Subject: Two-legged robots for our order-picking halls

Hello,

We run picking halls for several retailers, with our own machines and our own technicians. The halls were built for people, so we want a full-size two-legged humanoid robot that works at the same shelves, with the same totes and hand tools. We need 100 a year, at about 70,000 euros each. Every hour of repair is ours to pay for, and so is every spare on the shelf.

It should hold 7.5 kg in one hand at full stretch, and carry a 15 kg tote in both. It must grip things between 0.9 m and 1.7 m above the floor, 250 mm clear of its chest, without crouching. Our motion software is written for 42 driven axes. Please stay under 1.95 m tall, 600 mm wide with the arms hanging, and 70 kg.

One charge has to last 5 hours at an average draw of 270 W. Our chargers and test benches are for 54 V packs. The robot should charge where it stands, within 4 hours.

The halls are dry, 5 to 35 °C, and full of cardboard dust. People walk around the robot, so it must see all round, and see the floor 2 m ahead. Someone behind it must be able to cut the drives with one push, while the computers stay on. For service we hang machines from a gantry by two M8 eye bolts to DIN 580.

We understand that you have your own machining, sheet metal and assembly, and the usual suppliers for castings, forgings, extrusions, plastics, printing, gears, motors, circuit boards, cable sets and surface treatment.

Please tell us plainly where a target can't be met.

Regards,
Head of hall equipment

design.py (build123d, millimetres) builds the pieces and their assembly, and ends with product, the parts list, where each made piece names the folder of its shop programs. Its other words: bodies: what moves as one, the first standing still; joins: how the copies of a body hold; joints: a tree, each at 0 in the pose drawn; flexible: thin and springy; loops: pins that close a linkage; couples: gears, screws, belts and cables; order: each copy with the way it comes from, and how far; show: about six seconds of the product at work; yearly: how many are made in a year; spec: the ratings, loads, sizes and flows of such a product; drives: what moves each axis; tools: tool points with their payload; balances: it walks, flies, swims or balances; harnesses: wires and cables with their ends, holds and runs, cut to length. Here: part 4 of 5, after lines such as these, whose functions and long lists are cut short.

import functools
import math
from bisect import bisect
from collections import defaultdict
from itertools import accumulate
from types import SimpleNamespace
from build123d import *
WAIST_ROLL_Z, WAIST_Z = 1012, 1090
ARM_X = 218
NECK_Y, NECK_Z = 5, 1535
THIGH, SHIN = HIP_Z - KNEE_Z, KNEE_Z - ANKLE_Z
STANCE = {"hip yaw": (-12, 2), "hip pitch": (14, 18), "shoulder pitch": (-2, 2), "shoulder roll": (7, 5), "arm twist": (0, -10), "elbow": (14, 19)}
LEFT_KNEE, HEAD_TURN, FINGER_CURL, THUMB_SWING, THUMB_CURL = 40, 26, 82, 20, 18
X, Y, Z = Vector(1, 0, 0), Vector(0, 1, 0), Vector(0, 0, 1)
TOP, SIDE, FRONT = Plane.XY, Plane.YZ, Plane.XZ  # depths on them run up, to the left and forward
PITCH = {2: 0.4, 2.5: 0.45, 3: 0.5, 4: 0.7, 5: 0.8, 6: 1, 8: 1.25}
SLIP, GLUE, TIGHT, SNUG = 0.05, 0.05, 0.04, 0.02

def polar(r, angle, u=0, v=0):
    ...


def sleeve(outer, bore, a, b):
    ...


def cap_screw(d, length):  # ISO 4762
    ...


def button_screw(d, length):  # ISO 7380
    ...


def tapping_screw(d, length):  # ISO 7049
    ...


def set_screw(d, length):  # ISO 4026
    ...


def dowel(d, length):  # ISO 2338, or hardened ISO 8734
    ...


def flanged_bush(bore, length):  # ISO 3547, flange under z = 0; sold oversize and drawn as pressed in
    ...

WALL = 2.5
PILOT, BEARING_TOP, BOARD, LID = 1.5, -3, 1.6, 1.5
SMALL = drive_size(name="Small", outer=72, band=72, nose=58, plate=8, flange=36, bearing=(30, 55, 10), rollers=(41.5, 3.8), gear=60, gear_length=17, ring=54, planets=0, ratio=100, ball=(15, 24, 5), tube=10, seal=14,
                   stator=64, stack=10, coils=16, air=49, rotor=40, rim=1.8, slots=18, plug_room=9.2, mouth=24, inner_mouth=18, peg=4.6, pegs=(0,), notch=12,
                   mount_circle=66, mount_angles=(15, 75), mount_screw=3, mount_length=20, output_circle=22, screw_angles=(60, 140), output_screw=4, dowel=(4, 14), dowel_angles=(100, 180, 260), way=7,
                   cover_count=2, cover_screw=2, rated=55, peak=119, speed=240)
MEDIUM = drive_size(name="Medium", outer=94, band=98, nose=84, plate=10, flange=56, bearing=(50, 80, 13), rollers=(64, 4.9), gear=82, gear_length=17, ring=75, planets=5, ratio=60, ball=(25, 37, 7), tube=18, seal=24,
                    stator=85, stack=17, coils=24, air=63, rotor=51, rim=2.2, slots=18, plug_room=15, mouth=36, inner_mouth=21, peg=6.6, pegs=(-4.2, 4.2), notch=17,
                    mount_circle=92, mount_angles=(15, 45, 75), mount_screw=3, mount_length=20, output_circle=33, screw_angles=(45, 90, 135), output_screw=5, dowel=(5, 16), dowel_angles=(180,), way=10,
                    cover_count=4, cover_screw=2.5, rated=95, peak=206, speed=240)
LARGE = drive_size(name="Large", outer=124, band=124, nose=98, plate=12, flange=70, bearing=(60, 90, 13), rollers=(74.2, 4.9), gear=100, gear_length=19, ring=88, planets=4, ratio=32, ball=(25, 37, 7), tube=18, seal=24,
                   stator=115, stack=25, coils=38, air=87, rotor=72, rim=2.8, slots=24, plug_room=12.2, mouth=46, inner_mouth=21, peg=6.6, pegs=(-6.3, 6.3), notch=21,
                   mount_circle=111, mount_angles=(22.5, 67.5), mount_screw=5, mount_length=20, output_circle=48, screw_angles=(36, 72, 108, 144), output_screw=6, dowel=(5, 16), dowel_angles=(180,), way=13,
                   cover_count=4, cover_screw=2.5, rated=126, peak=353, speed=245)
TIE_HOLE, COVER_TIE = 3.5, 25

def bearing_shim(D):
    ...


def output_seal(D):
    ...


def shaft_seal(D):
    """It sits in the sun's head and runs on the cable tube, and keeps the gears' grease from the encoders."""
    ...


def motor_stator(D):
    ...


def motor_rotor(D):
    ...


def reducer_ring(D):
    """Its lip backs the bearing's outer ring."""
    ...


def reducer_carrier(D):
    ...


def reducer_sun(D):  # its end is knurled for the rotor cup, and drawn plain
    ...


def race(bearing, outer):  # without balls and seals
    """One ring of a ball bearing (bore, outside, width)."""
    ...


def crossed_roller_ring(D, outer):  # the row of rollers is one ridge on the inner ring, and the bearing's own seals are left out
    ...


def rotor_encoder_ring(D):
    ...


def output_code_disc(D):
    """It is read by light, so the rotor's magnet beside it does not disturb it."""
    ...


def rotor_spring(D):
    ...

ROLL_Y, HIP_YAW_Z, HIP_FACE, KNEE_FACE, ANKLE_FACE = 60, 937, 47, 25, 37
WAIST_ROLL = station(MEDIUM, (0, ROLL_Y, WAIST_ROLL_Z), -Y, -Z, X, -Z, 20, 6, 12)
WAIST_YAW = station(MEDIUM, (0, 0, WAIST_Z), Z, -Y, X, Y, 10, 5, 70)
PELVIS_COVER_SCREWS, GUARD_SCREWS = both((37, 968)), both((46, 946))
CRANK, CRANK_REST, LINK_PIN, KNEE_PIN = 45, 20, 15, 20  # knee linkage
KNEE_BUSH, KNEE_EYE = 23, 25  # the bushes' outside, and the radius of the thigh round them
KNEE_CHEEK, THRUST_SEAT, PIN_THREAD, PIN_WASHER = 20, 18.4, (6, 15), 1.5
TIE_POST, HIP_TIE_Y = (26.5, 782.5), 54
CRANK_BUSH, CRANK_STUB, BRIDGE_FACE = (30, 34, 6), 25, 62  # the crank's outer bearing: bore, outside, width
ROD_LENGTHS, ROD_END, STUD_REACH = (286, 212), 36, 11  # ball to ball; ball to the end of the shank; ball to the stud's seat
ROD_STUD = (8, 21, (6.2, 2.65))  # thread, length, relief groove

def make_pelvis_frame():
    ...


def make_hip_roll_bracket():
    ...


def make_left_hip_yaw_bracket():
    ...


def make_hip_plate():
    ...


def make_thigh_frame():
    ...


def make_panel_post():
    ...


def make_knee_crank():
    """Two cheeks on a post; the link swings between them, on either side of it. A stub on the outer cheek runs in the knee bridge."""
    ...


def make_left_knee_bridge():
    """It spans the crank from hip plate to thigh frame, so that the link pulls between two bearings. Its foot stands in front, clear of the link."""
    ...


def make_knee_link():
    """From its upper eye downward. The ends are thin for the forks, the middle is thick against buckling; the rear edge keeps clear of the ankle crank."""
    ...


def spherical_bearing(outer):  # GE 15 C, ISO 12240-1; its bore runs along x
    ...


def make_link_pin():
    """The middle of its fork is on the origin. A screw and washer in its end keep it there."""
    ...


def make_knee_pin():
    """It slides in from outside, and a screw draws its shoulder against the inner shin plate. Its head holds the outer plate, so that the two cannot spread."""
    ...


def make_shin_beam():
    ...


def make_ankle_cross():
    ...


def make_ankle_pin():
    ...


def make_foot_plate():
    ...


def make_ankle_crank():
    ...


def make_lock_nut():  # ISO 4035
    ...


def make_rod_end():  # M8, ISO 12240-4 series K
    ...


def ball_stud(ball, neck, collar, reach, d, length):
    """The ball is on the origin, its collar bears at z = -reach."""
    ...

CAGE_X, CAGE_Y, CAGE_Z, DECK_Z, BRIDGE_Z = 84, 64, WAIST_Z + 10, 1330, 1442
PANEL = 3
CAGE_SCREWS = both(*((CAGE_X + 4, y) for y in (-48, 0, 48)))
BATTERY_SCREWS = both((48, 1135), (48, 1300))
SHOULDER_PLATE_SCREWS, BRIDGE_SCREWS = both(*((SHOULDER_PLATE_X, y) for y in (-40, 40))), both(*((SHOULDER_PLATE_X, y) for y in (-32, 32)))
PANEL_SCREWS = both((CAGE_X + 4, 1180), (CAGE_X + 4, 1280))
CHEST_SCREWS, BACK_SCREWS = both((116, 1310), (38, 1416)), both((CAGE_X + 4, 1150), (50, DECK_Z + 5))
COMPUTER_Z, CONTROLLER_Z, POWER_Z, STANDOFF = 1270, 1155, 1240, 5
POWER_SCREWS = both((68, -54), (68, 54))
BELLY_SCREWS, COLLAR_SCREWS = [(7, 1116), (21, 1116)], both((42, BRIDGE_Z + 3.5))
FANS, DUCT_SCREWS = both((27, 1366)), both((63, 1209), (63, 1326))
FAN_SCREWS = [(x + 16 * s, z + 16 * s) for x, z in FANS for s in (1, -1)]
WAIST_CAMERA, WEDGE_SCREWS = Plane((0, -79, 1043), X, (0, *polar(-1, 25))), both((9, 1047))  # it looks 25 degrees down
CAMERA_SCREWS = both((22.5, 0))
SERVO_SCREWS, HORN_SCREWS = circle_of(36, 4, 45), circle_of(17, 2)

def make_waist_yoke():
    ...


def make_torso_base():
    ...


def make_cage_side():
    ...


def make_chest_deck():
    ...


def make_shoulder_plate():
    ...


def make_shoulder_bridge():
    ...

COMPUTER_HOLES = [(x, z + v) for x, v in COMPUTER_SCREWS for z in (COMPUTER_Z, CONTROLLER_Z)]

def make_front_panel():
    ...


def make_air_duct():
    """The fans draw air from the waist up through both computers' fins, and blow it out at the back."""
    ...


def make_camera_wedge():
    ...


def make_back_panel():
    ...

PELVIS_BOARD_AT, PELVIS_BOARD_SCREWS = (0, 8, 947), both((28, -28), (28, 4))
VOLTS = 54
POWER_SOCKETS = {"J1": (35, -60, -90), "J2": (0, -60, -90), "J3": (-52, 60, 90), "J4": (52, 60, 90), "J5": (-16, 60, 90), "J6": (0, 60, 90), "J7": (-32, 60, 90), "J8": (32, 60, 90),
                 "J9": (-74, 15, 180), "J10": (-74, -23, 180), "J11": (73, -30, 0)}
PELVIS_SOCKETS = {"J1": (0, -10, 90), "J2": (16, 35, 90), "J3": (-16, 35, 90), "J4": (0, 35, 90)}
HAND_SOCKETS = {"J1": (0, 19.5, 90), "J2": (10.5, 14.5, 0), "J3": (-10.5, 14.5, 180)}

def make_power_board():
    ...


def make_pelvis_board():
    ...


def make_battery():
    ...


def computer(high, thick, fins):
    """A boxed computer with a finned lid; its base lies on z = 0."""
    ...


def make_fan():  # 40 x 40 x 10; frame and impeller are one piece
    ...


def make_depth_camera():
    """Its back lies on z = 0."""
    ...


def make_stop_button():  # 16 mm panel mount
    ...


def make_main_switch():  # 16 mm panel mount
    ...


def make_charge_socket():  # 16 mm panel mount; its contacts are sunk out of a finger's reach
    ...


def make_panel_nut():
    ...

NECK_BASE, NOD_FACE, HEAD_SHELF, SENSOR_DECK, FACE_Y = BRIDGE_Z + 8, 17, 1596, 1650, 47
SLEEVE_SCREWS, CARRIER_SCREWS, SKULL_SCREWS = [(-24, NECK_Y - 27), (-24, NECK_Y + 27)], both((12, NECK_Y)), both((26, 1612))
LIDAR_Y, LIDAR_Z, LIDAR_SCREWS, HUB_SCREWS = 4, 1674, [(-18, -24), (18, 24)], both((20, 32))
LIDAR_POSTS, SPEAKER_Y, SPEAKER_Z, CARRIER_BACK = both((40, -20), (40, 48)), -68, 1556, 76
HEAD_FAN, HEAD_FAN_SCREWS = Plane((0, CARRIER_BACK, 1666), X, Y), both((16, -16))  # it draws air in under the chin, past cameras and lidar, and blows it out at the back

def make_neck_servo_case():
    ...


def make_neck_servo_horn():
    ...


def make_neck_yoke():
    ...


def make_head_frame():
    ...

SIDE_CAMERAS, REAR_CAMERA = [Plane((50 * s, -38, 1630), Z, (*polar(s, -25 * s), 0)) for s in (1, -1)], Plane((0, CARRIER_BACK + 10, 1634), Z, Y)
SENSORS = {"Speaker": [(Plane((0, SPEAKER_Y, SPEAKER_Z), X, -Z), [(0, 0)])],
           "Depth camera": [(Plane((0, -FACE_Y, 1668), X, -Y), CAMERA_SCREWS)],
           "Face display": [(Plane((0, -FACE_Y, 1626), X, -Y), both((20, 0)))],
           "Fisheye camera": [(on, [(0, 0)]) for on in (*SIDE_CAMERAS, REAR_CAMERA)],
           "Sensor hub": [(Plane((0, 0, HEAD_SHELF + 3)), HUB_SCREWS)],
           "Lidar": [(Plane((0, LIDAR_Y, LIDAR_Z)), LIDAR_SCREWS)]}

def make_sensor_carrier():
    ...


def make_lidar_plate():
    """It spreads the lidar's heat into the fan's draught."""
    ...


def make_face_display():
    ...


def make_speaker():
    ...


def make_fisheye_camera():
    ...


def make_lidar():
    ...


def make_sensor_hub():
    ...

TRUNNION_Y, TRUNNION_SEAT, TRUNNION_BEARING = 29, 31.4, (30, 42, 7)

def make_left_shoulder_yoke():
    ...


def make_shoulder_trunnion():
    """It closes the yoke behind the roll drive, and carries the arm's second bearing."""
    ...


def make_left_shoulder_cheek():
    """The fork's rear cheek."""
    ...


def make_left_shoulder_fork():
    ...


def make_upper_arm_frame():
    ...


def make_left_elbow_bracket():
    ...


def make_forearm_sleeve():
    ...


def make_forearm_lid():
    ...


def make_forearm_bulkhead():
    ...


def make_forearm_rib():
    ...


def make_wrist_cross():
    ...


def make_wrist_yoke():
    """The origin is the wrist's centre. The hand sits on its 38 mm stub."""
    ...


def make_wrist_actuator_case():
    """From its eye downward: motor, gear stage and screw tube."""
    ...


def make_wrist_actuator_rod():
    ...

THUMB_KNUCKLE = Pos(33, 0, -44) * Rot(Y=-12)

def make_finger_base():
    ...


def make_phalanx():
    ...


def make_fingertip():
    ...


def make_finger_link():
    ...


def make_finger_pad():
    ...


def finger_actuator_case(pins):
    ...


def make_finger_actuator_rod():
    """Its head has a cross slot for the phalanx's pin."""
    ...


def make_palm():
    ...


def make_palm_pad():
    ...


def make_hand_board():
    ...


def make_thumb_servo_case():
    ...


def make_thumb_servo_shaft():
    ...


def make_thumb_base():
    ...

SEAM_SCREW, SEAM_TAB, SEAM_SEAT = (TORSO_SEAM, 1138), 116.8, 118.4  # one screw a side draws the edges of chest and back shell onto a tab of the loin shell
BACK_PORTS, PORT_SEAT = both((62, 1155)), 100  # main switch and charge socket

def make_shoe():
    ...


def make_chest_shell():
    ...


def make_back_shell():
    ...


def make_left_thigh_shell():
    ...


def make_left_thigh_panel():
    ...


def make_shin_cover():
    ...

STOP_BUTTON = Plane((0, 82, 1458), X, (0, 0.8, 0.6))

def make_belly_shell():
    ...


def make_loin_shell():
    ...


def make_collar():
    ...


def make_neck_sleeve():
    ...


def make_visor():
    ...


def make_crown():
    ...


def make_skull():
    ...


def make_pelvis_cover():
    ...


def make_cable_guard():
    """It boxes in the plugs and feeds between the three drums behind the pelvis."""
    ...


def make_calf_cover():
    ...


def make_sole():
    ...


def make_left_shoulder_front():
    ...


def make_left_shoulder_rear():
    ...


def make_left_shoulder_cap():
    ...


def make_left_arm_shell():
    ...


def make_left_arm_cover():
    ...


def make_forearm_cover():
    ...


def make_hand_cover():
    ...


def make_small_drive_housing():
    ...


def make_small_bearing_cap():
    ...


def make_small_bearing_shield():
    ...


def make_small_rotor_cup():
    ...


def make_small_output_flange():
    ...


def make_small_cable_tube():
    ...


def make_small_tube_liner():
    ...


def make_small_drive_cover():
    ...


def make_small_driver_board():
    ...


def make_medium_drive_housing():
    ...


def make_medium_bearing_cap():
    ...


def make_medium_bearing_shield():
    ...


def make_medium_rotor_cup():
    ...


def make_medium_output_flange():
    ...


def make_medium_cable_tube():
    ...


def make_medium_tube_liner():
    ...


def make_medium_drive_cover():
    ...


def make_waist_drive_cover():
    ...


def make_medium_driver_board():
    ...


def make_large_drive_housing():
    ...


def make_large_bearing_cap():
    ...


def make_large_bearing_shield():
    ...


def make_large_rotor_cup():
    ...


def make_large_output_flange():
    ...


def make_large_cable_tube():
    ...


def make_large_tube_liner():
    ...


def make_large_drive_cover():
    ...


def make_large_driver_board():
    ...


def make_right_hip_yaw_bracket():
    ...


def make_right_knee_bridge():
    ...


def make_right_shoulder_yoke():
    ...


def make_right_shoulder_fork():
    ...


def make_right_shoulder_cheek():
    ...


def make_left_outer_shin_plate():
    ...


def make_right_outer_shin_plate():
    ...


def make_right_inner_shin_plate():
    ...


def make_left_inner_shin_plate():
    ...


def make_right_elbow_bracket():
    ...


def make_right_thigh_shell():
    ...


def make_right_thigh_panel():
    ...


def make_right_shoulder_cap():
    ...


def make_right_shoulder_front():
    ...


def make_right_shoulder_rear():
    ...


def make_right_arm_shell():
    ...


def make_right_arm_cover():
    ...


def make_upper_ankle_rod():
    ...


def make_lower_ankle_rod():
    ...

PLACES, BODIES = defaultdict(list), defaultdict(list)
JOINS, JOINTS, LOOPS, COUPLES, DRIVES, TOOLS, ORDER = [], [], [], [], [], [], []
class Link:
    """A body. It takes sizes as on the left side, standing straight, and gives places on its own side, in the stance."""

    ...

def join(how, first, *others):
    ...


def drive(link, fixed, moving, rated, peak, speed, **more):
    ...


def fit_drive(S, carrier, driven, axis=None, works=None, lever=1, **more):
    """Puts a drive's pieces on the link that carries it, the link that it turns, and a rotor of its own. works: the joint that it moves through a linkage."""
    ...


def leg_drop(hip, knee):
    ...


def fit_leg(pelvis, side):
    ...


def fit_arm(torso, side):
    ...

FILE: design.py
def fit_torso(pelvis):
    yoke = pelvis.joint("waist roll", WAIST_ROLL.at, -Y, (-15, 15))
    torso = yoke.joint("waist yaw", WAIST_YAW.at, Z, (-60, 60))
    T = SimpleNamespace(yoke=yoke, torso=torso, drives=[fit_drive(WAIST_ROLL, pelvis, yoke), fit_drive(WAIST_YAW, yoke, torso)])
    (a, b), go = T.drives, torso.step
    T.bracket, T.base, T.battery, T.deck, T.front, T.back = yoke.put("Waist yoke"), *(torso.put(n) for n in ("Torso base", "Battery", "Chest deck", "Front panel", "Back panel"))
    T.sides, T.plates = [torso.limb(s, 0).put("Cage side") for s in (1, -1)], [torso.limb(s, ARM_X).put("Shoulder plate") for s in (1, -1)]
    T.fans = [torso.put("Fan", (x, -CAGE_Y, z), Y) for x, z in FANS]
    T.computer, T.controller = (torso.put(n, (0, -CAGE_Y - PANEL, z), -Y) for n, z in (("AI computer", COMPUTER_Z), ("Motion controller", CONTROLLER_Z)))
    T.camera = torso.put("Depth camera", WAIST_CAMERA.origin, WAIST_CAMERA.z_dir)
    T.power = torso.put("Power board", (0, CAGE_Y + PANEL + STANDOFF, POWER_Z), Y, -X)
    spots = [(x, POWER_Z + z) for x, z in POWER_SCREWS]
    standoffs = [torso.put("Standoff", (x, CAGE_Y, z), Y) for x, z in spots]
    join("press", T.back, *standoffs)  # self-clinching, drawn without their serrated heads
    cage = [go(T.base), go(T.sides, Z * 20), torso.screws("Cap screw M4x16", TOP, CAGE_SCREWS, WAIST_Z + 4, -1)]
    deck = [go(T.deck), go(T.plates, Z * 20), torso.screws("Cap screw M5x20", TOP, SHOULDER_PLATE_SCREWS, DECK_Z, -1)]
    camera = [go(torso.put("Camera wedge")), go(T.camera, WAIST_CAMERA.z_dir * 20), torso.screws("Button screw M3x8", WAIST_CAMERA, CAMERA_SCREWS, -3, -1, [WAIST_CAMERA.z_dir * -25])]
    back = [go(T.back), go(standoffs, Y * -15), go(T.power, Y * 20), torso.screws("Button screw M3x8", FRONT, spots, -CAGE_Y - PANEL - STANDOFF - BOARD, -1)]
    front = [go(T.front), go([T.computer, T.controller], Y * -20), torso.screws("Button screw M3x8", FRONT, COMPUTER_HOLES, CAGE_Y, -1),
             *torso.group("waist camera", camera, Y * -20), torso.screws("Tapping screw 2.9x9.5", FRONT, WEDGE_SCREWS, CAGE_Y, -1),
             go(T.fans, Y * 20), torso.screws("Cap screw M3x16", FRONT, FAN_SCREWS, CAGE_Y - 10, -1)]
    T.ports, nuts = ([torso.put(name + part, (x, y, z), Y) for name, (x, z) in zip(("Main switch", "Charge socket"), BACK_PORTS)] for part, y in (("", PORT_SEAT), (" nut", PORT_SEAT - WALL)))
    rear = [go(torso.put("Back shell")), go(T.ports, Y * 30), go(nuts, Y * -25)]
    ORDER.extend([*a.mount(), go(T.bracket, Y * -20), a.bolt, *b.mount(Z * -22, Y * -100), *torso.group("cage", cage, Z * 20), b.bolt])
    ORDER.extend([go(T.battery, Y * -140), *(torso.screws("Cap screw M5x16", SIDE, BATTERY_SCREWS, s * (CAGE_X + 8), s) for s in (1, -1)),
                  *torso.group("deck", deck, Z * 30), torso.screws("Cap screw M4x16", TOP, CAGE_SCREWS, DECK_Z + 6),
                  *torso.group("power", back, Y * 30), torso.screws("Cap screw M3x10", FRONT, PANEL_SCREWS, -CAGE_Y - PANEL, -1),
                  *torso.group("computers", front, Y * -30), torso.screws("Button screw M3x8", FRONT, PANEL_SCREWS, CAGE_Y + PANEL)])
    belly_screws, loin_screws = ([torso.screws("Cap screw M3x20", SIDE, [p], s * (CAGE_X + 23), s) for s in (1, -1)] for p in BELLY_SCREWS)
    T.covers = [go(torso.put("Loin shell"), Y * 110), *loin_screws, go(torso.put("Air duct"), Y * -60), torso.screws("Button screw M3x8", FRONT, DUCT_SCREWS, CAGE_Y + PANEL + 3),
                go(torso.put("Chest shell"), Y * -150), torso.screws("Tapping screw 2.9x13", FRONT, CHEST_SCREWS, CAGE_Y, -1),
                *torso.group("back", rear, Y * 150 + Z * 3), torso.screws("Cap screw M3x10", FRONT, BACK_SCREWS, -CAGE_Y - WALL, -1),
                go(torso.put("Belly shell"), Y * -130), *belly_screws, *(torso.screws("Tapping screw 2.9x9.5", SIDE, [SEAM_SCREW], s * SEAM_SEAT, s) for s in (1, -1))]
    return T


def fit_head(torso):
    neck = torso.joint("neck yaw", (0, NECK_Y, NECK_BASE), Z, (-70, 70), HEAD_TURN)
    head = neck.joint("neck pitch", (0, NECK_Y, NECK_Z), X, (-30, 30))
    turn, nod = Plane((0, NECK_Y, BRIDGE_Z), Y, Z), Plane((NOD_FACE, NECK_Y, NECK_Z), Y, X)
    H = SimpleNamespace(neck=neck, head=head, bridge=torso.put("Shoulder bridge"), yoke=neck.put("Neck yoke"), frame=head.put("Head frame"), carrier=head.put("Sensor carrier"))
    H.servos = [(a.put("Neck servo case", on.origin, on.z_dir, Y), b.put("Neck servo horn", on.origin, on.z_dir, Y)) for a, b, on in ((torso, neck, turn), (neck, head, nod))]
    for link, servo in zip((neck, head), H.servos):
        drive(link, *servo, 3, 8, 180)
    H.stop, nut = (torso.put(n, STOP_BUTTON.from_local_coords((0, 0, z)), STOP_BUTTON.z_dir) for n, z in (("Stop button", 0), ("Stop button nut", -4)))
    H.sensors, sensors = defaultdict(list), [head.step(H.carrier)]
    for name, seats in SENSORS.items():
        for on, points in seats:
            H.sensors[name].append(head.put(name, on.origin, on.z_dir, on.x_dir))
            steps = [head.step(H.sensors[name][-1], *([Z * 8, X * 90] if name == "Sensor hub" else [on.z_dir * 20])),
                     head.screws("Button screw M3x8", on, points, -3, -1, [on.z_dir * -40, X * 120] if name == "Face display" or on is REAR_CAMERA else ())]
            sensors += head.group("lidar", [head.step(head.put("Lidar plate")), *steps], Z * 20) if name == "Lidar" else steps
    H.fan, H.skull, visor, crown = head.put("Fan", HEAD_FAN.origin, Y), head.put("Skull"), head.put("Visor"), head.put("Crown")
    sensors += [head.screws("Tapping screw 2.9x9.5", TOP, LIDAR_POSTS, LIDAR_Z), head.step(H.fan, Y * 20), head.screws("Tapping screw 2.9x19", HEAD_FAN, HEAD_FAN_SCREWS, 10)]
    join("glue", H.skull, visor, crown)  # double-sided tape on the lip, which peels off for service
    bridge = [torso.step(H.bridge), torso.step(H.servos[0], Z * -20), torso.screws("Cap screw M3x10", turn, SERVO_SCREWS, 3.5)]
    collar = [torso.step(torso.put("Collar")), torso.step(H.stop, STOP_BUTTON.z_dir * 30), torso.step(nut, STOP_BUTTON.z_dir * -25)]
    ORDER.extend([*torso.group("bridge", bridge, Z * 50), torso.screws("Cap screw M4x12", TOP, BRIDGE_SCREWS, BRIDGE_Z + 3),
                  neck.step(H.yoke, Z * 20), neck.screws("Button screw M3x12", turn, HORN_SCREWS, 14), neck.step(H.servos[1], X * -20), neck.screws("Cap screw M3x10", nod, SERVO_SCREWS, 3.5),
                  *torso.group("collar", collar, Z * 130), torso.screws("Cap screw M3x12", FRONT, COLLAR_SCREWS, -42, -1),
                  neck.step(neck.put("Neck sleeve"), Z * 110), neck.screws("Button screw M3x8", TOP, SLEEVE_SCREWS, NECK_BASE + 9),
                  head.step(H.frame, Z * 40), head.screws("Button screw M3x12", nod, HORN_SCREWS, 14), *head.group("sensors", sensors, Z * 40),
                  head.screws("Button screw M4x8", TOP, CARRIER_SCREWS, HEAD_SHELF + 3, moves=[Z * 25, X * 90])])
    H.covers = [head.step(H.skull, Y * 8, Y * 12 + Z * 43, Y * 130), head.screws("Tapping screw 2.9x13", FRONT, SKULL_SCREWS, -79, -1), head.step(visor, Y * -100 + Z * 18), head.step(crown, Y * 15 + Z * 40)]
    return H


pelvis = Link("pelvis", Pos(0, 0, leg_drop(STANCE["hip pitch"][0], LEFT_KNEE) - THIGH - SHIN))
pelvis_frame, pelvis_cover, pelvis_board = pelvis.put("Pelvis frame"), pelvis.put("Pelvis cover"), pelvis.put("Pelvis board", PELVIS_BOARD_AT)
ORDER.append(pelvis.step(pelvis_frame))
trunk = fit_torso(pelvis)
ORDER.extend([*pelvis.group("pelvis tray", [pelvis.step(pelvis_cover), pelvis.step(pelvis_board, Z * 70),
                                            pelvis.screws("Tapping screw 2.9x6.5", Plane(PELVIS_BOARD_AT), PELVIS_BOARD_SCREWS, BOARD)], Y * -120),
              pelvis.screws("Tapping screw 2.9x19", FRONT, PELVIS_COVER_SCREWS, -ROLL_Y - 11, -1)])
legs = [fit_leg(pelvis, side) for side in (1, -1)]
ORDER.extend(step for leg in legs for step in leg.covers)
arms = [fit_arm(trunk.torso, side) for side in (1, -1)]
trunk.framed = ORDER[-1]
ORDER.extend([pelvis.step(pelvis.put("Cable guard"), Y * 80), pelvis.screws("Cap screw M3x10", FRONT, GUARD_SCREWS, -ROLL_Y - 14, -1, [Y * 80])])
head = fit_head(trunk.torso)
ORDER.extend([*head.covers, *trunk.covers, *arms[0].steps, *arms[1].steps])


# ---------------------------------------------------------------- wiring
# Battery 54 V (63 V full). The main switch works the pack's own disconnect, which leaves everything dead; the charge socket goes to its charge port, 10 A.
# Power board, 40 A fuse. Logic rail, 2 A: both computers, the head's sensors (through the AI computer), 12 V for the fans.
# Drive rail, cut by the stop button: trunk 30 A -> pelvis board -> each leg 20 A, the waist 8 A; each arm 8 A; neck 2 A. No joint has a brake.
# The rail is precharged through 10 ohms whenever it comes on, and takes its full load after half a second.
# Each limb is one chain of supply and CAN from driver to driver, through the lined hollow shafts; CANH and CANL are twisted all the way.
# A driver carries both encoders, and its motor is soldered to it.
# Where a chain gets thinner it is fused again: 8 A on the knee's driver for the ankle drives, 6.3 A at each small driver's inner socket
# for the AWG20 beyond the shoulder, which the wrist leads have too, and 2 A in the front wrist actuator for the hand.
# The hand board gives its six actuators 8 V, 1 A a pair, and a command line each.
HARNESSES = []
CUT_LENGTHS = {  # from plug to hold to plug
    "leg feed": (112,), "hip roll cable": (110, 66), "hip yaw cable": (118, 68), "hip pitch cable": (263, 118), "knee cable": (162, 135, 70), "calf cable": (62,),
    "arm feed": (135,), "shoulder cable": (118, 85), "upper arm cable": (160, 125), "elbow cable": (96, 115), "forearm cable": (90, 43),
    "rear wrist lead": (85,), "front wrist lead": (85,), "hand cable": (50, 127), "thumb servo lead": (31,), "thumb lead": (105,),
    "waist feed": (108,), "waist cable": (150, 90), "AI computer feed": (115, 130), "controller feed": (100, 130), "switch lead": (80,), "charge lead": (80,),
    "trunk cable": (100, 170), "battery lead": (45,), "stop lead": (155,), "fan lead": (117, 60), "CAN cable": (100, 140), "computer link": (29,), "waist camera cable": (75,),
    "neck feed": (135,), "neck cable": (145,), "head link": (425,), "depth camera-2 lead": (115,), "lidar-1 lead": (135,), "face display-1 lead": (90,), "speaker-1 lead": (148,),
    "fisheye camera-1 lead": (108,), "fisheye camera-2 lead": (105,), "fisheye camera-3 lead": (65,), "head fan lead": (125,)}
LEG_WIRE, TRUNK_WIRE, ARM_WIRE, FINE_WIRE = (16, "PTFE flex", 10, 2), (16, "PTFE flex", 7.5, 2), (18, "PTFE flex", 8, 1), (24, "silicone", 2, 1)  # AWG, kind, amps in each wire, supply pairs
TWIST_WIRE, WRIST_WIRE, CAN_COLOURS = (20, "PTFE flex", 6, 1), (20, "PTFE flex", 2, 1), ("yellow", "green")
CONTACT_AMPS = {"Small driver board": 8.5, "Medium driver board": 11, "Large driver board": 11, "Pelvis board": 11}  # Micro-Fit on AWG18, and Mini-Fit Plus HCS on AWG16

SIDE_ENTRY = {"Power board": POWER_SOCKETS, "Pelvis board": {ref: PELVIS_SOCKETS[ref] for ref in ("J2", "J3", "J4")}, "Hand board": {"J1": HAND_SOCKETS["J1"]},
              **{f"{D.name} driver board": D.sockets for D in (SMALL, MEDIUM, LARGE)}}
PLUG = {"fitted_in_place": True, "keyed": "label"}


def socket(board, ref, plus="", can=""):
    piece, _, count = board.rpartition("-")
    on, mouth = Plane(PLACES[piece][int(count) - 1]), SIDE_ENTRY[piece].get(ref)
    contact = {"amps": CONTACT_AMPS[piece]} if piece in CONTACT_AMPS else {}
    return {"board": board, "ref": ref, "out": on.from_local_coords(polar(1, mouth[2])) - on.origin if mouth else on.z_dir, **contact, **PLUG}, (f"+{VOLTS}V{plus}", "GND", "CANH" + can, "CANL" + can)


def outlet(link, copy, by, at, out, row):
    return {"on": copy, "by": by, "at": link.point(at), "out": link.way(out), "row": link.way(row), **PLUG}, (f"+{VOLTS}V", "GND", "CANH", "CANL")


def via(link, *points):
    return [link.point(p) for p in points]


def tie(link, copy, at, along):
    return {"tie": copy, "at": link.point(at), "along": link.way(along).normalized()}


def tape(link, copy, at, along):
    return {"by": "tape", "on": copy, "at": link.point(at), "along": link.way(along)}


def wire(net, pin, gauge, colour, amps, kind="silicone", shift=0):
    return [net, f"a.{pin + shift}", f"b.{pin}", f"AWG{gauge} {kind} {colour}", amps]


def bus_lines(size, *ends, shift=0, paired=True):
    """Supply, CAN, and a second supply pair if the size has one, for each pair of ends in turn. shift: how many pins further on the supply starts at end a.
    CAN is a twisted pair of its own, unless all four wires are twisted together."""
    (gauge, kind, amps, pairs), wires, cables = size, [], []
    for count, (a, b) in enumerate(ends):
        first, nets = 1 + count * (2 + 2 * pairs), [m if m == n else f"{m}>{n}" for m, n in zip(a[1], b[1])]
        wires += [wire(nets[k], first + 4 * n + k, gauge, colour, amps, kind, shift) for n in range(pairs) for k, colour in enumerate(("red", "black"))]
        if paired:
            cables.append(can_pair(nets[2:], first + 2))
        else:
            wires += [wire(net, first + 2 + k, 26, CAN_COLOURS[k], 0.05, kind) for k, net in enumerate(nets[2:])]
    return {"wires": wires, "cables": cables}


def can_pair(nets, pin):
    return {"kind": "2x0.08 twisted pair robot cable", "d": 1.8, "from": "a", "to": "b", "cores": [[net, str(pin + k), str(pin + k), CAN_COLOURS[k], 0.05] for k, net in enumerate(nets)]}


def two_wires(plus, gauge, amps):
    return [wire(plus, 1, gauge, "red", amps), wire("GND", 2, gauge, "black", amps)]


def harness(name, after, a, way, b, size=None, cover=None, **content):
    """One cable from end a to end b, by the points and holds of its way."""
    lengths, holds = iter(CUT_LENGTHS.get(name) or CUT_LENGTHS.get(name.partition(" ")[2], ())), {}
    run = ["a", next(lengths, 0)]
    for stop in way:
        if isinstance(stop, dict):
            holds[f"hold {len(holds) + 1}"] = stop
        run += [f"hold {len(holds)}", next(lengths, 0)] if isinstance(stop, dict) else [stop]
    HARNESSES.append({"name": name, "after": after, "ends": {"a": a[0], "b": b[0]}, "holds": holds, "runs": [{"via": [*run, "b"], "cover": cover} if cover else [*run, "b"]],
                      **(content or bus_lines(size, (a, b), paired="twisted" not in (cover or "")))})


def hollow_shaft(unit):
    D = unit.S.D
    return via(unit.fixed, (0, 0, D.back), (0, 0, D.back / 2), (0, 0, -3))


def inner_socket(unit):
    return socket(unit.board, "J2", "_SHAFT" * (unit.S.D is SMALL))


def output_tie(unit, link, copy):
    """The tie in the cable's way out of a driven link."""
    S = unit.S
    return tie(link, copy, Plane(S.at, S.way, S.out).from_local_coords((S.tie_at[0], math.copysign(S.D.way - SMALL.way, S.tie_at[1]) / 2, (S.thick + PILOT) / 2)), S.way)


def shaft_cable(name, unit, way, end, size, later):
    """From a drive's inner socket out through its hollow shaft. It is threaded before the drive is shut, and its far end plugged later.
    The arms' wires turn far, so they have neither jacket nor braid: they are twisted as a star quad, CANH opposite CANL."""
    way = [stop | {"after": later} if isinstance(stop, dict) else stop for stop in way]
    harness(unit.fixed.prefix + name, unit.board, inner_socket(unit), hollow_shaft(unit) + way, (end[0] | {"after": later}, end[1]), size, "twisted" if size is not LEG_WIRE and unit.fixed.prefix else "braid")


def side_socket(unit, k=0):
    return socket(unit.board, unit.ports[k])


def last(step):
    return step["put"][-1]


def wire_leg(L, ref, limb):
    a, b, c, d, e, f = L.drives
    side = L.hip.prefix
    harness(side + "leg feed", last(a.bolt), socket(pelvis_board, ref, limb, limb), via(L.hip, (-92, 72, 953), (-86, 100, 954), (-72, 125, 967)), side_socket(a), LEG_WIRE, "braid")
    shaft_cable("hip roll cable", a, [L.roll.point((0, 55, 984)), tie(L.roll, L.brackets[0], (1.5, HIP_TIE_Y, 1001), Z), *via(L.roll, (12, 52, 1018), (32, 50, 1018), (41, 43, 1011))],
                side_socket(b), LEG_WIRE, last(b.bolt))
    shaft_cable("hip yaw cable", b, [L.yaw.point((0, 9, 931)), output_tie(b, L.yaw, L.brackets[1]), *via(L.yaw, (-8, 47, 927), (-30, 50, 913))], side_socket(c), LEG_WIRE, last(c.bolt))
    shaft_cable("hip pitch cable", c, [*via(L.thigh, (52, 0, 850), (52, 0, 802), (44, 8, 790), (30, 20, 787)), tie(L.thigh, L.brackets[3], (7.5, *polar(6, 135, *TIE_POST)), -X),
                                       *via(L.thigh, (-15, 26, 787), (-42, 42, 780))],
                side_socket(d), LEG_WIRE, last(c.bolt))
    branch = socket(d.board, d.ports[1], "_BRANCH")
    way = [*via(L.thigh, (-55, 47, 664), (-34, 22, 610)), tie(L.thigh, L.brackets[3], (-22.2, 0, 550), -Z), *via(L.thigh, (-34, 3, 505), (-38, 6, 472)),
           tie(L.shin, L.plates[1], (-31.2, 2, 434), Y * 0.6 - Z), *via(L.shin, (-31, 22, 414), (-22, 28, 404))]
    harness(side + "knee cable", last(L.pinned), branch, way, side_socket(e), cover="braid", **bus_lines(ARM_WIRE, (branch, side_socket(e)), shift=6))
    harness(side + "calf cable", last(f.bolt), side_socket(e, 1), via(L.shin, (-14, 24, 339), (0, 26, 331.5), (14, 24, 324)), side_socket(f), ARM_WIRE)


def wire_arm(A, ref, limb):
    a, b, c, d, e = A.drives
    side, hand = A.chest.prefix, A.hand
    harness(side + "arm feed", last(trunk.framed), socket(trunk.power, ref, limb, limb), via(A.chest, (-154, 78, 1338), (-163, 70, 1382)), side_socket(a), ARM_WIRE)
    shaft_cable("shoulder cable", a, [A.shoulder.point((-90, 0, 1400)), output_tie(a, A.shoulder, A.brackets[0]), *via(A.shoulder, (-77, 4, 1437), (-40, 19, 1438))], side_socket(b), ARM_WIRE, last(b.shut[-1]))
    shaft_cable("upper arm cable", c, [*via(A.fork, (0, -8, 1291), (0, -28, 1292), (0, -40, 1304)), tie(A.fork, A.brackets[1], (-15, -41.4, 1341.5), (-30, 0, 69)), *via(A.fork, (-29, -41, 1376), (-30, -40, 1388)),
                                       *hollow_shaft(b)[::-1]], inner_socket(b), TWIST_WIRE, last(b.bolt))
    shaft_cable("elbow cable", d, [A.arm.point((39, 0, 1157)), output_tie(d, A.arm, A.brackets[2]), *via(A.arm, (28, 0, 1193), (0, 18, 1200), (-25, 29, 1206), (-29, 29, 1218))],
                side_socket(c), TWIST_WIRE, last(d.bolt))
    shaft_cable("forearm cable", e, [A.elbow.point((0, 7, 1108)), output_tie(e, A.elbow, A.brackets[3]), A.elbow.point((-8, 32, 1113))], side_socket(d), TWIST_WIRE, last(d.bolt))
    for k, (s, name, (case, copy)) in enumerate(zip((1, -1), ("rear", "front"), A.actuators[::-1])):
        out = case.way(Y).dot(A.forearm.way(X)) > 0 or -1
        harness(f"{side}{name} wrist lead", A.palm, side_socket(e, k), via(A.forearm, (24, 24 * s, 1038), (23, 22 * s, 1020), (14, 20 * s, 992)), outlet(case, copy, "lead", (0, 12.5 * out, -32), Y * out, Z), WRIST_WIRE, "twisted")
    harness(side + "hand cable", A.hand_board, outlet(case, copy, "JST PH 4", (0, 12.5 * out, -80), Y * out, Z), [*via(A.forearm, (10, -16, 925)), tie(A.forearm, A.rib, (10, -7, 903), -Z),
            *via(A.forearm, (18, -6, 882), (21, 0, 860)), *via(hand, (13, 0, -15), (3.5, 0, -26), (3.5, 0, -46))], socket(A.hand_board, "J1"), FINE_WIRE, "twisted")
    for name, k, end, way in (("thumb servo lead", hand.side < 0, outlet(hand, A.servo, "lead", (-21, -17, -70), Y, Z), [(-19, -11, -68), (-8, -10, -67)]),
                              ("thumb lead", hand.side > 0, outlet(A.thumb.local(THUMB_KNUCKLE), A.thumb_actuator, "lead", (2, 0, 54), Z, Y), [(-21, -42, -42), (-23, -26, -40), (-23, -6, -50), (-19, 8, -64), (-8, 10, -67)])):
        harness(side + name, A.hand_board, end, via(hand, *way), socket(A.hand_board, f"J{2 + k}"), cover="braid", wires=[*two_wires("+8V_C", 28, 0.5), wire(f"SERVO_{5 + k}", 3, 28, "white", 0.01)])


def wire_trunk(T, H):
    (a, b), torso, fitted = T.drives, T.torso, last(T.framed)
    ends = [(socket(T.power, "J2", "_LEGS", limb), socket(pelvis_board, "J1", "", limb)) for limb in ("_LL", "_RL")]
    harness("trunk cable", "@pelvis tray", ends[0][0], [*via(torso, (0, 78, 1125), (0, 62, 1102)), tie(torso, T.base, (0, 40, CAGE_Z), -Y), *via(torso, (0, 10, 1099), (0, 0, 1084), (0, 0, 1020)), pelvis.point((0, -1, 995))], ends[0][1],
            cover="braid", **bus_lines(TRUNK_WIRE, *ends))
    harness("waist feed", fitted, socket(pelvis_board, "J4", "_WAIST", "_LL"), via(pelvis, (0, 75, 952), (0, 115, 949)), side_socket(a), ARM_WIRE, "braid")
    shaft_cable("waist cable", a, [*via(T.yoke, (0, 53, 1005), (6, 38, 1002)), tie(T.yoke, b.cover, (COVER_TIE, 0, WAIST_Z + MEDIUM.end - 2.5), -Y), *via(T.yoke, (14, -38, 1002), (3, -58, 1007))],
                side_socket(b), ARM_WIRE, last(b.bolt))
    harness("battery lead", fitted, outlet(torso, T.battery, "lead", (-35, 58, 1128), Y, X), via(torso, (-35, 74, 1136)), socket(T.power, "J1"), wires=two_wires("BATTERY", 8, 40))
    for name, port, (x, z), plug, wires in zip(("switch lead", "charge lead"), T.ports, BACK_PORTS, ("JST XH 2", "XT30"), (two_wires("ON", 24, 0.01), two_wires("CHARGE", 18, 10))):
        harness(name, fitted, outlet(torso, port, "lead", (x, PORT_SEAT - 18, z - 8), -Z, X), via(torso, (x, 88, 1125), (x, 82, 1108)), outlet(torso, T.battery, plug, (x, 58, 1120), Y, X), wires=wires)
    harness("stop lead", H.frame, outlet(torso.local(STOP_BUTTON.location), H.stop, "solder", (0, 0, -22), -Z, X), via(torso, (0, 56, 1428), (0, 72, 1380)), socket(T.power, "J6"), wires=two_wires("STOP", 24, 0.01))
    for s, fan, ref in zip((1, -1), T.fans, ("J7", "J8")):
        half = torso.limb(s, 0)
        harness(half.prefix + "fan lead", fitted, outlet(half, fan, "lead", (32, 10 - CAGE_Y, 1347), Y, X), [tape(half, T.deck, (32, 54, 1341.3), Y), half.point((32, 74, 1332))], socket(T.power, ref), wires=two_wires("+12V", 26, 0.1))
    for name, box, ref, z in (("AI computer feed", T.computer, "J9", 1255), ("controller feed", T.controller, "J10", 1172)):
        harness(name, fitted, socket(T.power, ref), [tape(torso, T.sides[0], (93.8, 0, z + 45), -Y), *via(torso, (100, -62, z), (86, -78, z))], outlet(torso, box, "Micro-Fit 2x1", (54, -78, z), X, Z),
                wires=two_wires(f"+{VOLTS}V_LOGIC", 22, 0.9))
    pairs = [can_pair(("CANH" + limb, "CANL" + limb), 1 + 2 * k) for k, limb in enumerate(("_LL", "_RL", "_LA", "_RA"))]
    harness("CAN cable", fitted, socket(T.power, "J11"), [*via(torso, (-97, 68, 1212)), tape(torso, T.sides[1], (-94, 0, 1217), -Y), *via(torso, (-100, -62, 1170), (-84, -78, 1165))],
            outlet(torso, T.controller, "JST GH 8", (-54, -78, 1165), -X, Z), cover="braid", cables=pairs)
    data_cable("computer link", fitted, outlet(torso, T.computer, "JST GH 4", (0, -78, 1225), -Z, X), [], outlet(torso, T.controller, "JST GH 4", (10, -78, 1193), Z, X), ("TX+", "TX-", "RX+", "RX-"))
    data_cable("waist camera cable", fitted, outlet(torso.local(WAIST_CAMERA.location), T.camera, "lead", (20, 12.5, 8), Y, X), [], outlet(torso, T.controller, "JST GH 4", (30, -78, 1117), -Z, X))


def data_cable(name, after, a, way, b, nets=("+5V", "GND", "D+", "D-"), size=(0.08, 2.4)):
    cores = [[net, str(pin), str(pin), colour, 0.5 if pin < 3 else 0.02] for pin, (net, colour) in enumerate(zip(nets, ("red", "black", "green", "white")), 1)]
    harness(name, after, a, way, b, cables=[{"kind": f"4x{size[0]} twisted pair robot cable", "d": size[1], "from": "a", "to": "b", "cores": cores}])


def wire_head(T, H):
    torso, neck, head, hub = T.torso, H.neck, H.head, H.sensors["Sensor hub"][0]
    harness("neck feed", H.yoke, socket(T.power, "J5", "_NECK", "_LA"), via(torso, (16, 72, 1350), (10, 50, 1404)), outlet(torso, H.servos[0][0], "JST PH 4", (0, NECK_Y + 22, BRIDGE_Z - 26), Y, X), FINE_WIRE)
    harness("neck cable", H.servos[1][0], outlet(torso, H.servos[0][0], "JST PH 4", (0, NECK_Y + 17, BRIDGE_Z - 36), -Z, X), [*via(torso, (0, 14, 1391), (0, 7, 1404)), *via(neck, (0, 7, 1454), (-2, 12, 1480))],
            outlet(neck, H.servos[1][0], "JST PH 4", (0, NECK_Y, NECK_Z - 22), -Z, X), FINE_WIRE)
    way = [*via(torso, (0, -79, 1348), (0, -65, 1366), (0, -10, 1376), (0, 3, 1404)), *via(neck, (0, 3, 1454), (-14, 3, 1480), (-27, 5, 1510)), *via(head, (-28, 5, 1560), (-31, 3, 1598), (-28, 4, 1618), (-25, 22, 1630))]
    data_cable("head link", "@sensors", outlet(torso, T.computer, "JST PH 4", (0, -78, 1315), Z, X), way, outlet(head, hub, "JST PH 4", (-24, 35, 1611), Z, X), (f"+{VOLTS}V", "GND", "T1+", "T1-"), (0.14, 2.9))
    left, right = SIDE_CAMERAS
    leads = {"Depth camera": [((38, -47, 1664), Y, [(48, -32, 1662), (54, -5, 1650), (44, 18, 1634)], (27, 26))],
             "Lidar": [((-32.5, LIDAR_Y, LIDAR_Z + 11), -X, [(-56, 10, 1682), (-62, 24, 1658), (-48, 40, 1638), (-26, 45, 1632)], (-16, 45))],
             "Face display": [((10, -47, 1626), Y, [(10, -10, 1630), (10, 16, 1630)], (10, 26))], "Speaker": [((-16, SPEAKER_Y, SPEAKER_Z), Z, [(-14, -62, 1578), (-12, -45, 1586), (-12, -28, 1592), (-10, -18, 1618), (-4, 12, 1631)], (-2, 26))],
             "Fisheye camera": [(left.from_local_coords((-4, -10, 6)), -left.y_dir, [(58, 8, 1624), (40, 38, 1628)], (27, 44)),
                                (right.from_local_coords((4, 10, 6)), right.y_dir, [(-52, -2, 1638), (-22, 8, 1639)], (-13, 26)), ((8, CARRIER_BACK + 10, 1641), -Y, [(11, 74, 1641), (12, 52, 1636)], (12, 44))]}
    for name, entries in leads.items():
        for copy, (at, out, way, port) in zip(H.sensors[name], entries):
            data_cable(copy.lower() + " lead", "@sensors", outlet(head, copy, "lead", at, out, X if out in (Y, Z) else out.cross(Z)), via(head, *way), outlet(head, hub, "JST GH 4", (*port, 1611), Z, X),
                       ("+12V" if name == "Lidar" else "+5V", "GND", "D+", "D-"))
    harness("head fan lead", "@sensors", outlet(head, H.fan, "lead", (-20, CARRIER_BACK + 4, 1660), -X, Z), via(head, (-36, 72, 1660), (-52, 56, 1648), (-42, 52, 1634), (-12, 53, 1632)),
            outlet(head, hub, "JST GH 2", (-2, 45, 1611), Z, X), wires=two_wires("+12V", 26, 0.1))


for leg, arm, leg_socket, arm_socket, letter in zip(legs, arms, ("J2", "J3"), ("J3", "J4"), "LR"):
    wire_leg(leg, leg_socket, f"_{letter}L")
    wire_arm(arm, arm_socket, f"_{letter}A")
wire_trunk(trunk, head)
wire_head(trunk, head)


def copies(name, piece):
    return [place * piece for place in PLACES[name]]


if __name__ == "__main__":
    assembly = Compound(children=[
        *copies("Small drive housing", make_small_drive_housing()),  # Small drive housing
        *copies("Small bearing cap", make_small_bearing_cap()),  # Small bearing cap
        *copies("Small bearing shield", make_small_bearing_shield()),  # Small bearing shield
        *copies("Small rotor cup", make_small_rotor_cup()),  # Small rotor cup
        *copies("Small output flange", make_small_output_flange()),  # Small output flange
        *copies("Small cable tube", make_small_cable_tube()),  # Small cable tube
        *copies("Small tube liner", make_small_tube_liner()),  # Small tube liner
        *copies("Small drive cover", make_small_drive_cover()),  # Small drive cover
        *copies("Small driver board", make_small_driver_board()),  # Small driver board
        *copies("Medium drive housing", make_medium_drive_housing()),  # Medium drive housing
        *copies("Medium bearing cap", make_medium_bearing_cap()),  # Medium bearing cap
        *copies("Medium bearing shield", make_medium_bearing_shield()),  # Medium bearing shield
        *copies("Medium rotor cup", make_medium_rotor_cup()),  # Medium rotor cup
        *copies("Medium output flange", make_medium_output_flange()),  # Medium output flange
        *copies("Medium cable tube", make_medium_cable_tube()),  # Medium cable tube
        *copies("Medium tube liner", make_medium_tube_liner()),  # Medium tube liner
        *copies("Medium drive cover", make_medium_drive_cover()),  # Medium drive cover
        *copies("Waist drive cover", make_waist_drive_cover()),  # Waist drive cover
        *copies("Medium driver board", make_medium_driver_board()),  # Medium driver board
        *copies("Large drive housing", make_large_drive_housing()),  # Large drive housing
        *copies("Large bearing cap", make_large_bearing_cap()),  # Large bearing cap
        *copies("Large bearing shield", make_large_bearing_shield()),  # Large bearing shield
        *copies("Large rotor cup", make_large_rotor_cup()),  # Large rotor cup
        *copies("Large output flange", make_large_output_flange()),  # Large output flange
        *copies("Large cable tube", make_large_cable_tube()),  # Large cable tube
        *copies("Large tube liner", make_large_tube_liner()),  # Large tube liner
        *copies("Large drive cover", make_large_drive_cover()),  # Large drive cover
        *copies("Large driver board", make_large_driver_board()),  # Large driver board
        *copies("Pelvis frame", make_pelvis_frame()),  # Pelvis frame
        *copies("Hip roll bracket", make_hip_roll_bracket()),  # Hip roll bracket
        *copies("Left hip yaw bracket", make_left_hip_yaw_bracket()),  # Left hip yaw bracket
        *copies("Right hip yaw bracket", make_right_hip_yaw_bracket()),  # Right hip yaw bracket
        *copies("Hip plate", make_hip_plate()),  # Hip plate
        *copies("Thigh frame", make_thigh_frame()),  # Thigh frame
        *copies("Knee crank", make_knee_crank()),  # Knee crank
        *copies("Left knee bridge", make_left_knee_bridge()),  # Left knee bridge
        *copies("Right knee bridge", make_right_knee_bridge()),  # Right knee bridge
        *copies("Knee link", make_knee_link()),  # Knee link
        *copies("Left outer shin plate", make_left_outer_shin_plate()),  # Left outer shin plate
        *copies("Right outer shin plate", make_right_outer_shin_plate()),  # Right outer shin plate
        *copies("Left inner shin plate", make_left_inner_shin_plate()),  # Left inner shin plate
        *copies("Right inner shin plate", make_right_inner_shin_plate()),  # Right inner shin plate
        *copies("Shin beam", make_shin_beam()),  # Shin beam
        *copies("Ankle crank", make_ankle_crank()),  # Ankle crank
        *copies("Foot plate", make_foot_plate()),  # Foot plate
        *copies("Waist yoke", make_waist_yoke()),  # Waist yoke
        *copies("Shoulder plate", make_shoulder_plate()),  # Shoulder plate
        *copies("Left shoulder yoke", make_left_shoulder_yoke()),  # Left shoulder yoke
        *copies("Right shoulder yoke", make_right_shoulder_yoke()),  # Right shoulder yoke
        *copies("Left shoulder fork", make_left_shoulder_fork()),  # Left shoulder fork
        *copies("Right shoulder fork", make_right_shoulder_fork()),  # Right shoulder fork
        *copies("Left shoulder cheek", make_left_shoulder_cheek()),  # Left shoulder cheek
        *copies("Right shoulder cheek", make_right_shoulder_cheek()),  # Right shoulder cheek
        *copies("Shoulder trunnion", make_shoulder_trunnion()),  # Shoulder trunnion
        *copies("Upper arm frame", make_upper_arm_frame()),  # Upper arm frame
        *copies("Forearm bulkhead", make_forearm_bulkhead()),  # Forearm bulkhead
        *copies("Wrist yoke", make_wrist_yoke()),  # Wrist yoke
        *copies("Palm", make_palm()),  # Palm
        *copies("Finger base", make_finger_base()),  # Finger base
        *copies("Left elbow bracket", make_left_elbow_bracket()),  # Left elbow bracket
        *copies("Right elbow bracket", make_right_elbow_bracket()),  # Right elbow bracket
        *copies("Forearm sleeve", make_forearm_sleeve()),  # Forearm sleeve
        *copies("Forearm lid", make_forearm_lid()),  # Forearm lid
        *copies("Forearm rib", make_forearm_rib()),  # Forearm rib
        *copies("Phalanx", make_phalanx()),  # Phalanx
        *copies("Fingertip", make_fingertip()),  # Fingertip
        *copies("Torso base", make_torso_base()),  # Torso base
        *copies("Cage side", make_cage_side()),  # Cage side
        *copies("Chest deck", make_chest_deck()),  # Chest deck
        *copies("Shoulder bridge", make_shoulder_bridge()),  # Shoulder bridge
        *copies("Neck yoke", make_neck_yoke()),  # Neck yoke
        *copies("Head frame", make_head_frame()),  # Head frame
        *copies("Front panel", make_front_panel()),  # Front panel
        *copies("Back panel", make_back_panel()),  # Back panel
        *copies("Lidar plate", make_lidar_plate()),  # Lidar plate
        *copies("Knee pin", make_knee_pin()),  # Knee pin
        *copies("Link pin", make_link_pin()),  # Link pin
        *copies("Ankle pin", make_ankle_pin()),  # Ankle pin
        *copies("Ankle cross", make_ankle_cross()),  # Ankle cross
        *copies("Wrist cross", make_wrist_cross()),  # Wrist cross
        *copies("Upper ankle rod", make_upper_ankle_rod()),  # Upper ankle rod
        *copies("Lower ankle rod", make_lower_ankle_rod()),  # Lower ankle rod
        *copies("Finger link", make_finger_link()),  # Finger link
        *copies("Chest shell", make_chest_shell()),  # Chest shell
        *copies("Back shell", make_back_shell()),  # Back shell
        *copies("Left thigh shell", make_left_thigh_shell()),  # Left thigh shell
        *copies("Right thigh shell", make_right_thigh_shell()),  # Right thigh shell
        *copies("Left thigh panel", make_left_thigh_panel()),  # Left thigh panel
        *copies("Right thigh panel", make_right_thigh_panel()),  # Right thigh panel
        *copies("Shin cover", make_shin_cover()),  # Shin cover
        *copies("Belly shell", make_belly_shell()),  # Belly shell
        *copies("Loin shell", make_loin_shell()),  # Loin shell
        *copies("Left shoulder cap", make_left_shoulder_cap()),  # Left shoulder cap
        *copies("Right shoulder cap", make_right_shoulder_cap()),  # Right shoulder cap
        *copies("Left shoulder front", make_left_shoulder_front()),  # Left shoulder front
        *copies("Right shoulder front", make_right_shoulder_front()),  # Right shoulder front
        *copies("Left shoulder rear", make_left_shoulder_rear()),  # Left shoulder rear
        *copies("Right shoulder rear", make_right_shoulder_rear()),  # Right shoulder rear
        *copies("Left arm shell", make_left_arm_shell()),  # Left arm shell
        *copies("Right arm shell", make_right_arm_shell()),  # Right arm shell
        *copies("Left arm cover", make_left_arm_cover()),  # Left arm cover
        *copies("Right arm cover", make_right_arm_cover()),  # Right arm cover
        *copies("Forearm cover", make_forearm_cover()),  # Forearm cover
        *copies("Hand cover", make_hand_cover()),  # Hand cover
        *copies("Thumb base", make_thumb_base()),  # Thumb base
        *copies("Collar", make_collar()),  # Collar
        *copies("Neck sleeve", make_neck_sleeve()),  # Neck sleeve
        *copies("Skull", make_skull()),  # Skull
        *copies("Pelvis cover", make_pelvis_cover()),  # Pelvis cover
        *copies("Calf cover", make_calf_cover()),  # Calf cover
        *copies("Sensor carrier", make_sensor_carrier()),  # Sensor carrier
        *copies("Air duct", make_air_duct()),  # Air duct
        *copies("Camera wedge", make_camera_wedge()),  # Camera wedge
        *copies("Cable guard", make_cable_guard()),  # Cable guard
        *copies("Shoe", make_shoe()),  # Shoe
        *copies("Visor", make_visor()),  # Visor
        *copies("Crown", make_crown()),  # Crown
        *copies("Sole", make_sole()),  # Sole
        *copies("Finger pad", make_finger_pad()),  # Finger pad
        *copies("Palm pad", make_palm_pad()),  # Palm pad
        *copies("Power board", make_power_board()),  # Power board
        *copies("Pelvis board", make_pelvis_board()),  # Pelvis board
        *copies("Hand board", make_hand_board()),  # Hand board
        *copies("Small motor stator", motor_stator(SMALL)),  # Small motor stator
        *copies("Small motor rotor", motor_rotor(SMALL)),  # Small motor rotor
        *copies("Small crossed roller outer ring", crossed_roller_ring(SMALL, True)),  # Small crossed roller outer ring
        *copies("Small crossed roller inner ring", crossed_roller_ring(SMALL, False)),  # Small crossed roller inner ring
        *copies("Small bearing shim", bearing_shim(SMALL)),  # Small bearing shim
        *copies("Small output seal", output_seal(SMALL)),  # Small output seal
        *copies("Small ring gear", reducer_ring(SMALL)),  # Small ring gear
        *copies("Small planet carrier", reducer_carrier(SMALL)),  # Small planet carrier
        *copies("Small sun shaft", reducer_sun(SMALL)),  # Small sun shaft
        *copies("Medium motor stator", motor_stator(MEDIUM)),  # Medium motor stator
        *copies("Medium motor rotor", motor_rotor(MEDIUM)),  # Medium motor rotor
        *copies("Medium crossed roller outer ring", crossed_roller_ring(MEDIUM, True)),  # Medium crossed roller outer ring
        *copies("Medium crossed roller inner ring", crossed_roller_ring(MEDIUM, False)),  # Medium crossed roller inner ring
        *copies("Medium bearing shim", bearing_shim(MEDIUM)),  # Medium bearing shim
        *copies("Medium output seal", output_seal(MEDIUM)),  # Medium output seal
        *copies("Medium ring gear", reducer_ring(MEDIUM)),  # Medium ring gear
        *copies("Medium planet carrier", reducer_carrier(MEDIUM)),  # Medium planet carrier
        *copies("Medium sun shaft", reducer_sun(MEDIUM)),  # Medium sun shaft
        *copies("Large motor stator", motor_stator(LARGE)),  # Large motor stator
        *copies("Large motor rotor", motor_rotor(LARGE)),  # Large motor rotor
        *copies("Large crossed roller outer ring", crossed_roller_ring(LARGE, True)),  # Large crossed roller outer ring
        *copies("Large crossed roller inner ring", crossed_roller_ring(LARGE, False)),  # Large crossed roller inner ring
        *copies("Large bearing shim", bearing_shim(LARGE)),  # Large bearing shim
        *copies("Large output seal", output_seal(LARGE)),  # Large output seal
        *copies("Large ring gear", reducer_ring(LARGE)),  # Large ring gear
        *copies("Large planet carrier", reducer_carrier(LARGE)),  # Large planet carrier
        *copies("Large sun shaft", reducer_sun(LARGE)),  # Large sun shaft
        *copies("Bearing 6802 outer ring", race(SMALL.ball, True)),  # Bearing 6802 outer ring
        *copies("Bearing 6802 inner ring", race(SMALL.ball, False)),  # Bearing 6802 inner ring
        *copies("Rotor encoder ring 30", rotor_encoder_ring(SMALL)),  # Rotor encoder ring 30
        *copies("Output code disc 21", output_code_disc(SMALL)),  # Output code disc 21
        *copies("Wave washer 24", rotor_spring(SMALL)),  # Wave washer 24
        *copies("Shaft seal 10", shaft_seal(SMALL)),  # Shaft seal 10
        *copies("Bearing 6805 outer ring", race(MEDIUM.ball, True)),  # Bearing 6805 outer ring
        *copies("Bearing 6805 inner ring", race(MEDIUM.ball, False)),  # Bearing 6805 inner ring
        *copies("Rotor encoder ring 38", rotor_encoder_ring(MEDIUM)),  # Rotor encoder ring 38
        *copies("Output code disc 29", output_code_disc(MEDIUM)),  # Output code disc 29
        *copies("Wave washer 37", rotor_spring(MEDIUM)),  # Wave washer 37
        *copies("Shaft seal 18", shaft_seal(MEDIUM)),  # Shaft seal 18
        *copies("Bearing 6806 outer ring", race(TRUNNION_BEARING, True)),  # Bearing 6806 outer ring
        *copies("Bearing 6806 inner ring", race(TRUNNION_BEARING, False)),  # Bearing 6806 inner ring
        *copies("Outer knee bush", sleeve(KNEE_BUSH, KNEE_PIN, 0, 20)),  # Outer knee bush
        *copies("Inner knee bush", sleeve(KNEE_BUSH, KNEE_PIN, 0, 15)),  # Inner knee bush
        *copies("Link bearing outer ring", spherical_bearing(True)),  # Link bearing outer ring
        *copies("Link bearing inner ring", spherical_bearing(False)),  # Link bearing inner ring
        *copies("Thrust washer", sleeve(36, 20.1, 0, 1.5)),  # Thrust washer
        *copies("Crank bush", sleeve(CRANK_BUSH[1], CRANK_BUSH[0], 0, CRANK_BUSH[2])),  # Crank bush
        *copies("Crank journal ring", sleeve(CRANK_BUSH[0] - SNUG, CRANK_STUB, 0, CRANK_BUSH[2])),  # Crank journal ring
        *copies("Pin washer", sleeve(20, 6.4, 0, PIN_WASHER)),  # Pin washer
        *copies("Bush 6", flanged_bush(6, 7)),  # Bush 6
        *copies("Bush 8", flanged_bush(8, 7.5)),  # Bush 8
        *copies("Bush 10", flanged_bush(10, 9)),  # Bush 10
        *copies("Rod end", make_rod_end()),  # Rod end
        *copies("Rod end stud", ball_stud(15.9, 9, 16, STUD_REACH, ROD_STUD[0], 10.5)),  # Rod end stud
        *copies("Lock nut M8", make_lock_nut()),  # Lock nut M8

        *copies("Wrist actuator case", make_wrist_actuator_case()),  # Wrist actuator case
        *copies("Wrist actuator rod", make_wrist_actuator_rod()),  # Wrist actuator rod
        *copies("Wrist actuator stud", ball_stud(11, 5, 9.2, 7, 5, 6)),  # Wrist actuator stud
        *copies("Finger actuator case", finger_actuator_case(True)),  # Finger actuator case
        *copies("Finger actuator rod", make_finger_actuator_rod()),  # Finger actuator rod
        *copies("Thumb actuator case", finger_actuator_case(False)),  # Thumb actuator case
        *copies("Thumb actuator rod", make_finger_actuator_rod()),  # Thumb actuator rod
        *copies("Thumb servo case", make_thumb_servo_case()),  # Thumb servo case
        *copies("Thumb servo shaft", make_thumb_servo_shaft()),  # Thumb servo shaft
        *copies("Neck servo case", make_neck_servo_case()),  # Neck servo case
        *copies("Neck servo horn", make_neck_servo_horn()),  # Neck servo horn
        *copies("Battery", make_battery()),  # Battery
        *copies("AI computer", computer(90, 36, 10)),  # AI computer
        *copies("Motion controller", computer(76, 28, 6)),  # Motion controller
        *copies("Fan", make_fan()),  # Fan
        *copies("Depth camera", make_depth_camera()),  # Depth camera
        *copies("Face display", make_face_display()),  # Face display
        *copies("Speaker", make_speaker()),  # Speaker
        *copies("Fisheye camera", make_fisheye_camera()),  # Fisheye camera
        *copies("Lidar", make_lidar()),  # Lidar
        *copies("Sensor hub", make_sensor_hub()),  # Sensor hub
        *copies("Stop button", make_stop_button()),  # Stop button
        *copies("Stop button nut", make_panel_nut()),  # Stop button nut
        *copies("Main switch", make_main_switch()),  # Main switch
        *copies("Main switch nut", make_panel_nut()),  # Main switch nut
        *copies("Charge socket", make_charge_socket()),  # Charge socket
        *copies("Charge socket nut", make_panel_nut()),  # Charge socket nut
        *copies("Set screw M4x8", set_screw(4, 8)),  # Set screw M4x8
        *copies("Hinge pin 2x14", dowel(2, 14)),  # Hinge pin 2x14
        *copies("Hinge pin 2x8", dowel(2, 8)),  # Hinge pin 2x8
        *copies("Standoff", sleeve(4.2, 3, 0, 8)),  # Standoff
        *copies("Panel post", make_panel_post()),  # Panel post
        *copies("Button screw M3x12", button_screw(3, 12)),  # Button screw M3x12
        *copies("Button screw M3x8", button_screw(3, 8)),  # Button screw M3x8
        *copies("Button screw M4x16", button_screw(4, 16)),  # Button screw M4x16
        *copies("Button screw M4x20", button_screw(4, 20)),  # Button screw M4x20
        *copies("Button screw M4x25", button_screw(4, 25)),  # Button screw M4x25
        *copies("Button screw M4x8", button_screw(4, 8)),  # Button screw M4x8
        *copies("Button screw M6x12", button_screw(6, 12)),  # Button screw M6x12
        *copies("Cap screw M2.5x16", cap_screw(2.5, 16)),  # Cap screw M2.5x16
        *copies("Cap screw M2x16", cap_screw(2, 16)),  # Cap screw M2x16
        *copies("Cap screw M3x10", cap_screw(3, 10)),  # Cap screw M3x10
        *copies("Cap screw M3x12", cap_screw(3, 12)),  # Cap screw M3x12
        *copies("Cap screw M3x16", cap_screw(3, 16)),  # Cap screw M3x16
        *copies("Cap screw M3x20", cap_screw(3, 20)),  # Cap screw M3x20
        *copies("Cap screw M4x12", cap_screw(4, 12)),  # Cap screw M4x12
        *copies("Cap screw M4x16", cap_screw(4, 16)),  # Cap screw M4x16
        *copies("Cap screw M5x12", cap_screw(5, 12)),  # Cap screw M5x12
        *copies("Cap screw M5x16", cap_screw(5, 16)),  # Cap screw M5x16
        *copies("Cap screw M5x20", cap_screw(5, 20)),  # Cap screw M5x20
        *copies("Cap screw M5x25", cap_screw(5, 25)),  # Cap screw M5x25
        *copies("Cap screw M6x20", cap_screw(6, 20)),  # Cap screw M6x20
        *copies("Cap screw M6x30", cap_screw(6, 30)),  # Cap screw M6x30
        *copies("Hardened dowel 4x14", dowel(4, 14)),  # Hardened dowel 4x14
        *copies("Hardened dowel 5x16", dowel(5, 16)),  # Hardened dowel 5x16
        *copies("Hardened dowel 6x14", dowel(6, 14)),  # Hardened dowel 6x14
        *copies("Hardened dowel 6x30", dowel(6, 30)),  # Hardened dowel 6x30
        *copies("Dowel 8x14", dowel(8, 14)),  # Dowel 8x14
        *copies("Dowel 8x40", dowel(8, 40)),  # Dowel 8x40
        *copies("Tapping screw 2.9x13", tapping_screw(2.9, 13)),  # Tapping screw 2.9x13
        *copies("Tapping screw 2.9x19", tapping_screw(2.9, 19)),  # Tapping screw 2.9x19
        *copies("Tapping screw 2.9x22", tapping_screw(2.9, 22)),  # Tapping screw 2.9x22
        *copies("Tapping screw 2.9x6.5", tapping_screw(2.9, 6.5)),  # Tapping screw 2.9x6.5
        *copies("Tapping screw 2.9x9.5", tapping_screw(2.9, 9.5)),  # Tapping screw 2.9x9.5
    ])


def tapped(on, points, d, a, b, male=False):
    return [{"male": male, "d": d, "pitch": PITCH[d], "from": on.from_local_coords((*p, a)), "to": on.from_local_coords((*p, b))} for p in points]


def pair(**angles):
    """The same move on the left and on the right."""
    return {side + name.replace("_", " "): angle for name, angle in angles.items() for side in ("left ", "right ")}


def fingers(angle):
    return pair(index_finger=angle, middle_finger=angle, ring_finger=angle, little_finger=angle)


HARD, ALLOY = "aluminium 7075-T6", "aluminium 6061-T6"
BLACK, BRIGHT, SILVER = "#1d1d20 paint", "aluminium", "#b4bac4 paint"
product = {
    "name": "Full-size humanoid robot",
    "yearly": 100,
    "pieces": {
        "Small drive housing": {"folder": "small_drive_housing", "material": HARD, "finish": BRIGHT},
        "Small bearing cap": {"folder": "small_bearing_cap", "material": HARD, "finish": BRIGHT},
        "Small bearing shield": {"folder": "small_bearing_shield", "material": HARD, "finish": BRIGHT},
        "Small rotor cup": {"folder": "small_rotor_cup", "material": HARD, "finish": BRIGHT},
        "Small output flange": {"folder": "small_output_flange", "material": HARD, "finish": "nickel"},
        "Small cable tube": {"folder": "small_cable_tube", "material": "stainless steel 304", "finish": "stainless steel"},
        "Small tube liner": {"folder": "small_tube_liner", "material": "PA6", "finish": "white plastic"},
        "Small drive cover": {"folder": "small_drive_cover", "material": ALLOY, "finish": BRIGHT},
        "Small driver board": {"folder": "small_driver_board", "material": "FR4", "finish": "green"},
        "Medium drive housing": {"folder": "medium_drive_housing", "material": HARD, "finish": BLACK},
        "Medium bearing cap": {"folder": "medium_bearing_cap", "material": HARD, "finish": BLACK},
        "Medium bearing shield": {"folder": "medium_bearing_shield", "material": HARD, "finish": BRIGHT},
        "Medium rotor cup": {"folder": "medium_rotor_cup", "material": HARD, "finish": BRIGHT},
